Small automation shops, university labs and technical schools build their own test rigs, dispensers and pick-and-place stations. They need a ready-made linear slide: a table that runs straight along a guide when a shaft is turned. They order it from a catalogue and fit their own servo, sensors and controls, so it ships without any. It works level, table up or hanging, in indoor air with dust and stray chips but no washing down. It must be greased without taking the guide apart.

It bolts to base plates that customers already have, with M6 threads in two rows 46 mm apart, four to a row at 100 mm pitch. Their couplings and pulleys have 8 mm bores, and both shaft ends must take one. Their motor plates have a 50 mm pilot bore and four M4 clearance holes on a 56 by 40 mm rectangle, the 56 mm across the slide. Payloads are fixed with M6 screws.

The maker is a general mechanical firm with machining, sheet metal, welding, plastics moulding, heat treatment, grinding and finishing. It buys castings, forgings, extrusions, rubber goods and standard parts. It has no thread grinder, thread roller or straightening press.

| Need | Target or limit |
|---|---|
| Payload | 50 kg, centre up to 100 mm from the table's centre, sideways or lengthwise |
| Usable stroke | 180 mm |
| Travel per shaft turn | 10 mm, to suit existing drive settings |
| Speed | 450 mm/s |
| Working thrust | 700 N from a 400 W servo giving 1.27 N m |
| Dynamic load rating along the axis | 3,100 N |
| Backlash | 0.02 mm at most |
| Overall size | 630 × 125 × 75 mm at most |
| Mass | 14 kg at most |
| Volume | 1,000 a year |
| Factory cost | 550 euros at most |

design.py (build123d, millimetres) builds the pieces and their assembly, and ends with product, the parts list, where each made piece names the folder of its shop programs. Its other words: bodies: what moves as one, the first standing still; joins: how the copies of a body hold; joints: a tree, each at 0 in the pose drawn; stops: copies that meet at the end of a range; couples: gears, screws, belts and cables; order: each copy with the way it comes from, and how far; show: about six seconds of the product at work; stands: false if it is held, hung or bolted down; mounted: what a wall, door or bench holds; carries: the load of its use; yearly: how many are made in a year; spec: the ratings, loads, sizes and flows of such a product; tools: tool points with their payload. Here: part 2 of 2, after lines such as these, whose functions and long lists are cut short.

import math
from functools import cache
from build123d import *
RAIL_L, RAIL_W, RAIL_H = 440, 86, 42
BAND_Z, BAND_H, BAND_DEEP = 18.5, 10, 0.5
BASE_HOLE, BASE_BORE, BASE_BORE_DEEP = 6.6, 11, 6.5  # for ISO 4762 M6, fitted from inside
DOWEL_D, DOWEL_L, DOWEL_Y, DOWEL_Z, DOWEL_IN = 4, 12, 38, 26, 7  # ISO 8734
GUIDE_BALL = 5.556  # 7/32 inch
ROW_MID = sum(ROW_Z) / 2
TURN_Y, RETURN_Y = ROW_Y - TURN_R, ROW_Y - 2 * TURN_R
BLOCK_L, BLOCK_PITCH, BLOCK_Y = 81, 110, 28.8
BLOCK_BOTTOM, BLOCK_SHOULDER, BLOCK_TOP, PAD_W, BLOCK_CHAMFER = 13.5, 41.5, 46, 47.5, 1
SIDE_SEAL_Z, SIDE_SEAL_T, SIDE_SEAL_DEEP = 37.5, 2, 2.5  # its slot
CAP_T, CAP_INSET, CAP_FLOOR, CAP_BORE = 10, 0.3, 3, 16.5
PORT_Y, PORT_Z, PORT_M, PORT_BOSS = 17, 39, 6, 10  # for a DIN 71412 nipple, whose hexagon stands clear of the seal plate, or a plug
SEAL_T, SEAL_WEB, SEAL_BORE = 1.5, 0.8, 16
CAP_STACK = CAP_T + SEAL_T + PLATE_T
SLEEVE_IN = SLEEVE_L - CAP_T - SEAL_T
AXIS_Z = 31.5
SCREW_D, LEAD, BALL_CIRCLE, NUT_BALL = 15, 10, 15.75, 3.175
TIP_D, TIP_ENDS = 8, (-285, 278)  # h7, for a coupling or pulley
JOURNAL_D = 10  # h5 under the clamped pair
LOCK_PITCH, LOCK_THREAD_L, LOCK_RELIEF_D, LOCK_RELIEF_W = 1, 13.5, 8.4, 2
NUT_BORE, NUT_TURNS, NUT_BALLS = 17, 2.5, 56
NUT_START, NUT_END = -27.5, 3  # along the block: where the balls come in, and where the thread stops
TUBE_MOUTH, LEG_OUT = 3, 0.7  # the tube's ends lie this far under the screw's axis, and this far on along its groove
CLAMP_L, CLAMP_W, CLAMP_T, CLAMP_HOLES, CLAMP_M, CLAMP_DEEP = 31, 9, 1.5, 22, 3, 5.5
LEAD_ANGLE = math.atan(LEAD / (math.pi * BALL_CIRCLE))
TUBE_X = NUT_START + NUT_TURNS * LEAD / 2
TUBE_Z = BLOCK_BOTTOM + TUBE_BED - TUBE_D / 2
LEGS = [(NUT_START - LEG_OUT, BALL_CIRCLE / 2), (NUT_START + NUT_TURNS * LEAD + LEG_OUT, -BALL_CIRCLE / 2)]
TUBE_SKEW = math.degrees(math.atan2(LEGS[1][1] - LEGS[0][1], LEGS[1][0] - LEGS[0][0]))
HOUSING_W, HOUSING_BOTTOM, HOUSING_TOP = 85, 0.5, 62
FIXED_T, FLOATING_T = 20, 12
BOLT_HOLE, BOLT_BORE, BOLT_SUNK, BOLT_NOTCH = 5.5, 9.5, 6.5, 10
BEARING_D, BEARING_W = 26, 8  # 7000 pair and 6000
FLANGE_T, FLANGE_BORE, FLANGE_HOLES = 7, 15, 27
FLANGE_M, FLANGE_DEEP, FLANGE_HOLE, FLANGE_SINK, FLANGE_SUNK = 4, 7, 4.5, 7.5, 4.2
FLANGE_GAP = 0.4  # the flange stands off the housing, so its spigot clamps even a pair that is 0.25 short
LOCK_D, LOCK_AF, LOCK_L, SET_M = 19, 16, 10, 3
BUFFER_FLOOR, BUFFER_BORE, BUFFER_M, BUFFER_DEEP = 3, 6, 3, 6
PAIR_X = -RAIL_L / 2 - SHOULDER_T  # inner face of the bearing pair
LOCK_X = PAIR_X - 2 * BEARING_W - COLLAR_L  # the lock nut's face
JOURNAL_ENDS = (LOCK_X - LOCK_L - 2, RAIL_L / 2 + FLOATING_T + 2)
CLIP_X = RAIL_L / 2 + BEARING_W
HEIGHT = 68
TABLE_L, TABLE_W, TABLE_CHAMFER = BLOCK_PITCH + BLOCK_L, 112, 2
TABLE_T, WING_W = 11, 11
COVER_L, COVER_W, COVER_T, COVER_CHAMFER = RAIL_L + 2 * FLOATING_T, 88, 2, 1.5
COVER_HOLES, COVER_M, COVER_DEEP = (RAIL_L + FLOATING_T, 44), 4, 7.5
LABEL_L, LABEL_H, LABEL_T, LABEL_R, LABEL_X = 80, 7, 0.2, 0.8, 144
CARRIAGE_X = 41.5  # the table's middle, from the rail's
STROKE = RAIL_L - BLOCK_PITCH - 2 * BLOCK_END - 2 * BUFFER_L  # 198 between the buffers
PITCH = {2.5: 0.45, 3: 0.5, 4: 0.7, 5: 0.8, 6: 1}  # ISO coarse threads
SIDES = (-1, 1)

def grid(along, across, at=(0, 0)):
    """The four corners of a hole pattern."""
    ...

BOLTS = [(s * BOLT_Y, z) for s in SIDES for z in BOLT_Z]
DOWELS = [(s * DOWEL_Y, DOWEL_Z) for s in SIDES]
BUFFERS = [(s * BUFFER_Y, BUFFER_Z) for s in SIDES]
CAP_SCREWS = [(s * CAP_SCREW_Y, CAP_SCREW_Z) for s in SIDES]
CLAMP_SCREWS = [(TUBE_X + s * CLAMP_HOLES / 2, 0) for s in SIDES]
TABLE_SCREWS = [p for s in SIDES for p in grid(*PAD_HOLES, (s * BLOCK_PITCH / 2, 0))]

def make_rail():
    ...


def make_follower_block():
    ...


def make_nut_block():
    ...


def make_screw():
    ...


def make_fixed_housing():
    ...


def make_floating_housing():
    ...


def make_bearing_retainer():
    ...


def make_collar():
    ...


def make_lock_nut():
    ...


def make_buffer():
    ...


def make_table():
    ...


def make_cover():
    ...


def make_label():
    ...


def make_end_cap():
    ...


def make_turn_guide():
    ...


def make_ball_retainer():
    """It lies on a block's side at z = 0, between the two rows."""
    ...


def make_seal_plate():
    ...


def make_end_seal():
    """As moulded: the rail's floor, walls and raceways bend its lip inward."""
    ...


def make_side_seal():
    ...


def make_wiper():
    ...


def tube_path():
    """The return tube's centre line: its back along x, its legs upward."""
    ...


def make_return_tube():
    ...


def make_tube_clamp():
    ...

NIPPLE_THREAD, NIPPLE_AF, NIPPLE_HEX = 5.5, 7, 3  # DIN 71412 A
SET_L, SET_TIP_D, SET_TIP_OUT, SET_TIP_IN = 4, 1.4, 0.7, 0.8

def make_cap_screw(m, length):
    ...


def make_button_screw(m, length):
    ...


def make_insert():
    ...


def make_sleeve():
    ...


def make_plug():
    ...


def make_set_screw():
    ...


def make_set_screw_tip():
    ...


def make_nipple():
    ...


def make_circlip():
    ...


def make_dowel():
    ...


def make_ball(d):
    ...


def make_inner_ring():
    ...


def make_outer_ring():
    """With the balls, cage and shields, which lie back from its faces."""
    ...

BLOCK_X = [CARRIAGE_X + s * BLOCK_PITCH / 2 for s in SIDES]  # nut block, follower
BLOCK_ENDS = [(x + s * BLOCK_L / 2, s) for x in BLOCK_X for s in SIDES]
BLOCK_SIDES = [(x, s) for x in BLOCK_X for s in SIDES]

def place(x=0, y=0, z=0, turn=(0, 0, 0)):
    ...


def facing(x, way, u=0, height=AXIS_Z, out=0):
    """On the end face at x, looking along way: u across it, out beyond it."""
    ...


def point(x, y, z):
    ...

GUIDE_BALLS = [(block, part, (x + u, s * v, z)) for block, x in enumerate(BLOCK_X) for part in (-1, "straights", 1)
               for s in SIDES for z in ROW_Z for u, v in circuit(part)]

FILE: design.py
def nut_circuit():
    """The nut's balls, evenly spaced round their closed path: which stretch each lies in, and where in the block."""
    r = BALL_CIRCLE / 2
    tube = TUBE_LINE
    helix = NUT_TURNS * LEAD / math.sin(LEAD_ANGLE)
    mouth = math.hypot(TUBE_MOUTH, LEG_OUT)
    step = (helix + 2 * mouth + tube.length) / NUT_BALLS
    balls = []
    for k in range(NUT_BALLS):
        s = (k + 0.5) * step - tube.length / 2 - mouth  # from the start of the helix
        end = 1 if s > helix / 2 else -1
        past = abs(s - helix / 2) - helix / 2
        if past <= 0:
            a = 2 * math.pi * NUT_TURNS * s / helix
            balls.append(("groove", (NUT_START + s * math.sin(LEAD_ANGLE), r * math.cos(a), AXIS_Z + r * math.sin(a))))
        elif past <= mouth:
            x, y = LEGS[end > 0]
            balls.append(("mouth", (x - end * LEG_OUT * (1 - past / mouth), y, AXIS_Z - TUBE_MOUTH * past / mouth)))
        else:
            share = (past - mouth) / tube.length
            balls.append(("tube", tuple(tube.position_at(1 - share if end > 0 else share))))
    return balls


TUBE_LINE = Location((TUBE_X, 0, TUBE_Z), (0, 0, TUBE_SKEW)) * tube_path()
NUT_CIRCUIT = nut_circuit()

if __name__ == "__main__":
    fixed_x, floating_x, outside_x = -RAIL_L / 2, RAIL_L / 2, -RAIL_L / 2 - FIXED_T
    nut_x = BLOCK_X[0]
    screw_turn = Rot(0, 0, -360 * (nut_x + NUT_START) / LEAD)  # its groove faces the nut's
    flipped = (180, 0, 0)
    guide_ball, nut_ball = make_ball(GUIDE_BALL), make_ball(NUT_BALL)
    inner_ring, outer_ring, collar, dowel, buffer = make_inner_ring(), make_outer_ring(), make_collar(), make_dowel(), make_buffer()
    cap, guide, retainer, wiper = make_end_cap(), make_turn_guide(), make_ball_retainer(), make_wiper()
    seal, plate, side_seal, insert, nipple, plug = make_end_seal(), make_seal_plate(), make_side_seal(), make_insert(), make_nipple(), make_plug()
    sleeve = make_sleeve()
    m4x8, m5x12, m5x20, m6x12 = (make_cap_screw(*size) for size in ((4, 8), (5, 12), (5, 20), (6, 12)))
    button_m3x6, button_m3x8, button_m3x20, button_m4x8 = (make_button_screw(*size) for size in ((3, 6), (3, 8), (3, 20), (4, 8)))
    set_screw_at = facing(LOCK_X, -1, out=LOCK_L / 2) * Location((JOURNAL_D / 2, 0, 0), (0, 90, 0))

    assembly = Compound(children=[
        place() * make_rail(),  # Rail-1
        place(fixed_x, turn=(0, 0, 180)) * make_fixed_housing(),  # Fixed housing-1
        place(floating_x) * make_floating_housing(),  # Floating housing-1
        *[facing(s * RAIL_L / 2, s, u, z, -DOWEL_IN) * dowel for s in SIDES for u, z in DOWELS],  # Dowel
        *[facing(outside_x, -1, u, z, -BOLT_SUNK) * m5x20 for u, z in BOLTS],  # Fixed housing screw
        *[facing(floating_x + FLOATING_T, 1, u, z, -BOLT_SUNK) * m5x12 for u, z in BOLTS],  # Floating housing screw
        *[facing(s * RAIL_L / 2, -s, u, z) * buffer for s in SIDES for u, z in BUFFERS],  # Buffer
        *[facing(s * RAIL_L / 2, -s, u, z, BUFFER_FLOOR) * button_m3x8 for s in SIDES for u, z in BUFFERS],  # Buffer screw
        *[facing(PAIR_X, -1, out=k * BEARING_W) * outer_ring for k in range(2)],  # Fixed bearing outer ring
        *[facing(PAIR_X, -1, out=k * BEARING_W) * inner_ring for k in range(2)],  # Fixed bearing inner ring
        facing(outside_x, -1, out=FLANGE_GAP) * make_bearing_retainer(),  # Bearing retainer-1
        *[facing(outside_x, -1, u, z, FLANGE_GAP + FLANGE_T - FLANGE_SUNK) * m4x8 for u, z in grid(FLANGE_HOLES, FLANGE_HOLES, (0, AXIS_Z))],  # Retainer screw
        facing(floating_x, 1) * outer_ring,  # Floating bearing outer ring-1
        facing(floating_x, 1) * inner_ring,  # Floating bearing inner ring-1
        facing(CLIP_X, 1) * make_circlip(),  # Circlip-1
        place() * make_cover(),  # Cover-1
        *[place(x, y, HOUSING_TOP + COVER_T) * button_m4x8 for x, y in grid(*COVER_HOLES)],  # Cover screw
        place(LABEL_X, RAIL_W / 2 - BAND_DEEP, BAND_Z, (-90, 0, 0)) * make_label(),  # Label-1
        facing(0, 1) * screw_turn * make_screw(),  # Ball screw-1
        *[facing(x, 1) * collar for x in (PAIR_X, LOCK_X)],  # Collar
        facing(LOCK_X, -1) * make_lock_nut(),  # Lock nut-1
        set_screw_at * make_set_screw(),  # Set screw-1
        set_screw_at * make_set_screw_tip(),  # Set screw tip-1
        place(nut_x) * make_nut_block(),  # Nut block-1
        place(BLOCK_X[1]) * make_follower_block(),  # Follower block-1
        *[place(nut_x + x, y, z) * nut_ball for _, (x, y, z) in NUT_CIRCUIT],  # Nut ball
        place(nut_x + TUBE_X, 0, TUBE_Z, (0, 0, TUBE_SKEW)) * make_return_tube(),  # Return tube-1
        place(nut_x + TUBE_X, 0, BLOCK_BOTTOM, flipped) * make_tube_clamp(),  # Tube clamp-1
        *[place(nut_x + x, y, BLOCK_BOTTOM - CLAMP_T, flipped) * button_m3x6 for x, y in CLAMP_SCREWS],  # Clamp screw
        *[facing(x, -s) * wiper for x, s in BLOCK_ENDS[:2]],  # Wiper
        *[place(*at) * guide_ball for _, _, at in GUIDE_BALLS],  # Guide ball
        *[place(x, s * BLOCK_Y, ROW_MID, (-90 * s, 0, 0)) * retainer for x, s in BLOCK_SIDES],  # Ball retainer
        *[place(x, s * (BLOCK_Y - SIDE_SEAL_DEEP), SIDE_SEAL_Z, (0, 0, 90 - 90 * s)) * side_seal for x, s in BLOCK_SIDES],  # Side seal
        *[facing(x, s, side * TURN_Y, ROW_MID) * guide for x, s in BLOCK_ENDS for side in SIDES],  # Turn guide
        *[facing(x, s, height=0) * cap for x, s in BLOCK_ENDS],  # End cap
        *[facing(x, s, height=0, out=CAP_T) * seal for x, s in BLOCK_ENDS],  # End seal
        *[facing(x, s, height=0, out=CAP_T + SEAL_T) * plate for x, s in BLOCK_ENDS],  # Seal plate
        *[facing(x, s, u, z, -SLEEVE_IN) * sleeve for x, s in BLOCK_ENDS for u, z in CAP_SCREWS],  # Cap sleeve
        *[facing(x, s, u, z, CAP_STACK) * button_m3x20 for x, s in BLOCK_ENDS for u, z in CAP_SCREWS],  # Cap screw
        *[facing(x, s, PORT_Y, PORT_Z, CAP_STACK) * insert for x, s in BLOCK_ENDS],  # Port insert
        *[facing(x, s, PORT_Y, PORT_Z, CAP_STACK) * nipple for x, s in BLOCK_ENDS[::3]],  # Grease nipple
        *[facing(x, s, PORT_Y, PORT_Z, CAP_STACK) * plug for x, s in BLOCK_ENDS[1:3]],  # Port plug
        place(CARRIAGE_X) * make_table(),  # Table-1
        *[place(CARRIAGE_X + x, y, BLOCK_TOP + TABLE_T - BASE_BORE_DEEP) * m6x12 for x, y in TABLE_SCREWS],  # Table screw
    ])


def copies(name, *numbers):
    return [f"{name}-{n}" for n in numbers]


def every(name, count):
    return copies(name, *range(1, count + 1))


def put(names, way, travel):
    return {"put": names, "from": way, "travel": travel}


def along(s):
    return [s, 0, 0]


FROM_BASE, FROM_TABLE = [0, 0, 1], [0, 0, -1]
AXIS_AT = point(0, 0, AXIS_Z)


def nut_balls(stretch):
    return [(f"Nut ball-{n}", at) for n, (where, at) in enumerate(NUT_CIRCUIT, 1) if where == stretch]


def guide_balls(block, part):
    return [f"Guide ball-{n}" for n, ball in enumerate(GUIDE_BALLS, 1) if ball[:2] == (block, part)]


def cap_steps(k, block, s):
    """A cap lies open side up: the balls drop into its turns, and the two guides are pressed in over them."""
    return [
        {"put": [f"End cap-{k}"]},
        put([f"Port insert-{k}"], along(s), 15),
        put(copies("Cap sleeve", 2 * k - 1, 2 * k), along(s), 20),
        *[put([ball], along(-s), 15) for ball in guide_balls(block, s)],
        put(copies("Turn guide", 2 * k - 1, 2 * k), along(-s), 15),
    ]


def block_steps(block):
    """The retainers are pegged on, one end is closed, the four circuits are filled, the other end is closed."""
    sides = list(enumerate(SIDES, 2 * block + 1))
    steps = [put([("Nut block-1", "Follower block-1")[block]], FROM_BASE, 50)]
    steps += [put([f"Ball retainer-{k}"], [0, -s, 0], 10) for k, s in sides]
    for k, s in sides:
        if s > 0:
            steps += [put([ball], along(s), BLOCK_L + 10) for ball in guide_balls(block, "straights")]
        if block == 0:
            steps.append(put([f"Wiper-{k}"], along(s), 15))
        steps += [
            {"group": f"cap {k}", "steps": cap_steps(k, block, s)},
            put([f"@cap {k}"], along(s), 20),
            {"group": f"seal {k}", "steps": [{"put": [f"Seal plate-{k}"]}, put([f"End seal-{k}"], along(-s), 10)]},
            put([f"@seal {k}"], along(s), 15),
            put(copies("Cap screw", 2 * k - 1, 2 * k), along(s), 25),
            put([("Grease nipple-1", "Port plug-1", "Port plug-2", "Grease nipple-2")[k - 1]], along(s), 15),
        ]
    return steps + [put([f"Side seal-{k}"], [0, -s, 0], 10) for k, s in sides]


def tube_steps():
    """The tube is filled through its first mouth, the farthest ball first."""
    steps = []
    for name, at in sorted(nut_balls("tube"), key=lambda ball: -TUBE_LINE.param_at_point(ball[1])):
        share = TUBE_LINE.param_at_point(at)
        count = math.ceil(share * TUBE_LINE.length / 2)
        spots = [Vector(point(*TUBE_LINE.position_at(share * k / count))) for k in range(count, -1, -1)]
        steps.append({"put": [name], "path": [list(b - a) for a, b in zip(spots, spots[1:])] + [[0, 0, -10]]})
    return steps


def nut_steps():
    """The screw is wound through the block's wipers and draws the balls in, one by one, through the tube's first hole."""
    steps = [{**put(["Ball screw-1"], along(1), 350), "lead": LEAD, "at": AXIS_AT}]
    for name, (x, _, _) in reversed(nut_balls("groove")):
        moves = [[NUT_START - x, 0, 0], [-LEG_OUT, 0, TUBE_MOUTH], [0, 0, 25]]
        steps.append({"put": [name], "path": moves, "lead": LEAD, "at": AXIS_AT})
    steps += [put([name], FROM_BASE, 25) for name, _ in nut_balls("mouth")]
    return steps + [
        {"group": "tube", "steps": [{"put": ["Return tube-1"]}, *tube_steps()]},
        put(["@tube"], FROM_BASE, 25),
        put(["Tube clamp-1"], FROM_BASE, 10),
        put(every("Clamp screw", 2), FROM_BASE, 15),
    ]


def buffer_steps(s):
    pair = (1, 2) if s < 0 else (3, 4)
    return [put(copies("Buffer", *pair), along(-s), 20), put(copies("Buffer screw", *pair), along(-s), 25)]


TRAVEL = [-STROKE / 2 - CARRIAGE_X, STROKE / 2 - CARRIAGE_X]
PAYLOAD, USABLE_STROKE = 50, 180  # kg, mm
OVERRUN = (STROKE - USABLE_STROKE) / 2
FEED = -LEAD / 360  # mm of the table for each degree of the right-handed screw
PAIR = "angular contact ball bearing 7000, 10 x 26 x 8, non-contact seals, matched back to back, 6.7 kN"
SET_SCREW = "set screw with brass tip M3 x 4, socket 1.5"

product = {
    "name": "Ball screw slide KR46, lead 10, two blocks, 440 rail, with cover",
    "yearly": 1000,
    "pieces": {
        "Rail": {"folder": "rail", "material": "steel C45", "finish": "blackened steel"},
        "Fixed housing": {"folder": "fixed_housing", "material": "steel C45", "finish": "blackened steel"},
        "Floating housing": {"folder": "floating_housing", "material": "steel C45", "finish": "blackened steel"},
        "Bearing retainer": {"folder": "bearing_retainer", "material": "steel C45", "finish": "blackened steel"},
        "Buffer": {"folder": "buffer", "material": "TPU", "finish": "#8a2a22 plastic"},
        "Cover": {"folder": "cover", "material": "aluminium 6063-T6", "finish": "black anodised"},
        "Label": {"folder": "label", "material": "PET", "finish": "white plastic"},
        "Ball screw": {"folder": "ball_screw", "material": "steel C45", "finish": "bright steel",
                       "threads": [{"male": True, "d": JOURNAL_D, "pitch": LOCK_PITCH, "from": [0, 0, JOURNAL_ENDS[0]], "to": [0, 0, JOURNAL_ENDS[0] + LOCK_THREAD_L]}]},
        "Collar": {"folder": "collar", "material": "steel C45", "finish": "bright steel"},
        "Lock nut": {"folder": "lock_nut", "material": "steel C45", "finish": "blackened steel",
                     "threads": [{"male": False, "d": JOURNAL_D, "pitch": LOCK_PITCH, "from": [0, 0, 0], "to": [0, 0, LOCK_L]}]},
        "Nut block": {"folder": "nut_block", "material": "case-hardening steel 16MnCr5", "finish": "blackened steel"},
        "Follower block": {"folder": "follower_block", "material": "case-hardening steel 16MnCr5", "finish": "blackened steel"},
        "Return tube": {"folder": "return_tube", "material": "stainless steel 304", "finish": "stainless steel"},
        "Tube clamp": {"folder": "tube_clamp", "material": "stainless steel 304", "finish": "stainless steel"},
        "Wiper": {"folder": "wiper", "material": "acetal (POM)", "finish": "white plastic"},
        "Ball retainer": {"folder": "ball_retainer", "material": "acetal (POM)", "finish": "black plastic"},
        "Side seal": {"folder": "side_seal", "material": "rubber NBR", "finish": "black rubber"},
        "Turn guide": {"folder": "turn_guide", "material": "acetal (POM)", "finish": "white plastic"},
        "End cap": {"folder": "end_cap", "material": "acetal (POM)", "finish": "black plastic"},
        "End seal": {"folder": "end_seal", "material": "rubber NBR", "finish": "#8a2a22 rubber"},
        "Seal plate": {"folder": "seal_plate", "material": "steel DC01", "finish": "blackened steel"},
        "Table": {"folder": "table", "material": "aluminium 6061-T6", "finish": "black anodised"},
        "Guide ball": {"bought": "BALL 5.556"},
        "Nut ball": {"bought": "BALL 3.175"},
        # Each bearing's balls, cage and seals are drawn as part of its outer ring
        "Fixed bearing outer ring": {"bought": PAIR, "material": "bearing steel", "finish": "ground steel", "grams": 14},
        "Fixed bearing inner ring": {"bought": PAIR, "material": "bearing steel", "finish": "ground steel", "grams": 5},
        "Floating bearing outer ring": {"bought": "BEARING 6000"},
        "Floating bearing inner ring": {"bought": "BEARING 6000"},
        "Circlip": {"bought": "shaft circlip DIN 471 10 x 1, groove 9.6 x 1.1", "material": "spring steel", "finish": "blackened spring steel", "grams": 0.43},
        "Dowel": {"bought": "hardened dowel pin 4 m6 x 12, steel, ISO 8734", "material": "hardened steel, 60 HRC", "finish": "ground steel", "grams": 1.18},
        "Set screw": {"bought": SET_SCREW, "material": "steel, 45H", "finish": "black steel", "grams": 0.12,
                      "threads": [{"male": True, "d": SET_M, "pitch": PITCH[SET_M], "from": [0, 0, SET_TIP_OUT], "to": [0, 0, SET_L]}]},
        "Set screw tip": {"bought": SET_SCREW, "material": "brass", "finish": "brass", "grams": 0.02},
        "Grease nipple": {"bought": "brass cone nipple for grease, M6 x 1, straight", "material": "brass", "finish": "brass", "grams": 3.1,
                          "threads": [{"male": True, "d": PORT_M, "pitch": PITCH[PORT_M], "from": [0, 0, -NIPPLE_THREAD], "to": [0, 0, 0]}]},
        "Cap sleeve": {"bought": "steel dowel sleeve (compression limiter) for M3, 5 h7 x 3.2 x 14", "material": "steel", "finish": "ground steel", "grams": 1.27},
        "Port insert": {"bought": "INSERT M6x8"},
        "Port plug": {"bought": "ISO4026 M6x6", "finish": "blackened steel"},
        "Fixed housing screw": {"bought": "ISO4762 M5x20", "finish": "blackened steel"},
        "Floating housing screw": {"bought": "ISO4762 M5x12", "finish": "blackened steel"},
        "Retainer screw": {"bought": "ISO4762 M4x8", "finish": "blackened steel"},
        "Buffer screw": {"bought": "ISO7380 M3x8", "finish": "blackened steel"},
        "Table screw": {"bought": "ISO4762 M6x12", "finish": "blackened steel"},
        "Cover screw": {"bought": "ISO7380 M4x8", "finish": "blackened steel"},
        "Cap screw": {"bought": "ISO7380 M3x20", "finish": "blackened steel"},
        "Clamp screw": {"bought": "ISO7380 M3x6", "finish": "blackened steel"},
    },
    "bodies": {
        "rail": ["Rail-1"],
        "screw": ["Ball screw-1", "Lock nut-1", "Set screw-1", "Set screw tip-1", "Circlip-1", "Floating bearing inner ring-1",
                  *every("Collar", 2), *every("Fixed bearing inner ring", 2)],
        "carriage": ["Table-1", "Nut block-1", "Follower block-1", "Return tube-1", "Tube clamp-1",
                     *every("Table screw", 8), *every("Clamp screw", 2), *every("Wiper", 2),
                     *every("Nut ball", NUT_BALLS), *every("Guide ball", len(GUIDE_BALLS)),
                     *every("Ball retainer", 4), *every("Side seal", 4), *every("Turn guide", 8), *every("End cap", 4),
                     *every("End seal", 4), *every("Seal plate", 4), *every("Cap sleeve", 8), *every("Cap screw", 8),
                     *every("Port insert", 4), *every("Grease nipple", 2), *every("Port plug", 2)],
    },
    # The buffer, cap, clamp and retainer screws are also set with threadlocker
    "joins": [
        *[[dowel_pin, "Rail-1", "press"] for dowel_pin in every("Dowel", 4)],
        *[[f"End seal-{k}", f"Seal plate-{k}", "overmould"] for k in range(1, 5)],
        *[[f"Port insert-{k}", f"End cap-{k}", "press"] for k in range(1, 5)],  # heat-set: the acetal flows into a knurl that isn't drawn
        *[[f"{piece}-{n}", f"End cap-{(n + 1) // 2}", "press"] for piece in ("Cap sleeve", "Turn guide") for n in range(1, 9)],
        *[[f"Ball retainer-{n}", ("Nut block-1", "Follower block-1")[n > 2], "press"] for n in range(1, 5)],
        ["Floating bearing inner ring-1", "Ball screw-1", "press"],
        ["Circlip-1", "Ball screw-1", "snap"],
        ["Label-1", "Rail-1", "glue"],
    ],
    "joints": [
        {"name": "screw", "type": "hinge", "on": "rail", "moves": "screw", "at": AXIS_AT, "axis": [1, 0, 0], "range": [TRAVEL[1] / FEED, TRAVEL[0] / FEED]},
        {"name": "table", "type": "slide", "on": "rail", "moves": "carriage", "at": point(CARRIAGE_X, 0, ROW_MID), "axis": [1, 0, 0], "range": TRAVEL},
    ],
    "couples": [{"follows": "table", "drive": "screw", "ratio": FEED, "between": ["Nut ball-28", "Ball screw-1"]}],
    "stops": [
        {"joint": "table", "at": TRAVEL[0], "between": ["Seal plate-1", "Buffer-1"]},
        {"joint": "table", "at": TRAVEL[1], "between": ["Seal plate-4", "Buffer-3"]},
    ],
    "order": [
        {"put": ["Rail-1"]},
        {"group": "follower", "steps": block_steps(1)},
        {"group": "drive", "steps": block_steps(0) + nut_steps() + [put(["@follower"], along(1), 250)]},
        put(["@drive"], along(1), 520),  # off a loading guide
        put(copies("Dowel", 1, 2), along(-1), 15),
        put(copies("Dowel", 3, 4), along(1), 15),
        put(["Collar-1"], along(-1), 80),
        {"group": "fixed end", "steps": [
            {"put": ["Fixed housing-1"]},
            *buffer_steps(-1),
            *[put([f"Fixed bearing outer ring-{k}", f"Fixed bearing inner ring-{k}"], along(-1), 25) for k in (1, 2)],
            put(["Bearing retainer-1"], along(-1), 10),
            put(every("Retainer screw", 4), along(-1), 20),
        ]},
        put(["@fixed end"], along(-1), 90),
        put(every("Fixed housing screw", 4), along(-1), 30),  # finger-tight until the housing is centred
        put(["Collar-2"], along(-1), 55),
        put(["Lock nut-1"], along(-1), 45),
        put(["Set screw-1", "Set screw tip-1"], [0, 1, 0], 15),
        put(["Floating bearing outer ring-1", "Floating bearing inner ring-1"], along(1), 65),
        put(["Circlip-1"], along(1), 55),
        {"group": "floating end", "steps": [{"put": ["Floating housing-1"]}, *buffer_steps(1)]},
        put(["@floating end"], along(1), 80),
        put(every("Floating housing screw", 4), along(1), 25),
        # The blocks are run to the floating end, then to the fixed end: the nut centres the housing there, and its four screws are tightened
        put(["Table-1"], FROM_TABLE, 30),
        put(every("Table screw", 8), FROM_TABLE, 35),
        put(["Cover-1"], FROM_TABLE, 20),  # it comes off again for the base screws and the grease nipples
        put(every("Cover screw", 4), FROM_TABLE, 15),
        put(["Label-1"], [0, -1, 0], 20),
    ],
    "show": [
        {"move": {"screw": (TRAVEL[1] - OVERRUN) / FEED}, "seconds": 1},
        {"move": {"screw": (TRAVEL[0] + OVERRUN) / FEED}, "seconds": 3},
        {"move": {"screw": 0}, "seconds": 2},
    ],
    "tools": [{"on": "Table-1", "at": point(CARRIAGE_X, 0, HEIGHT), "payload_kg": PAYLOAD}],
    # The raceways are ground as arcs that reach 28 degrees to either side of the contact: a block bears about 40 kN at rest
    "carries": [{"on": ["Table-1"], "newtons": 10 * PAYLOAD}],
    "stands": False,
    "mounted": ["Rail-1"],
    # It is sold as a bare axis: motor, brake, sensors, supply and stop circuit belong to the host machine.
    "spec": {
        "size": [TIP_ENDS[1] - TIP_ENDS[0], TABLE_W, HEIGHT],
        "grams": 12430,
        "work": [{"drive": "screw", "by": "motor", "out": "table", "travel": USABLE_STROKE, "newtons": 700, "rated": 1270}],  # with a 400 W servo
        "loads": [{"on": "Table-1", "newtons": 3100, "way": [1, 0, 0]}],  # the ball screw's dynamic rating
        "mates": [["Table-1", "M6"]],
    },
}
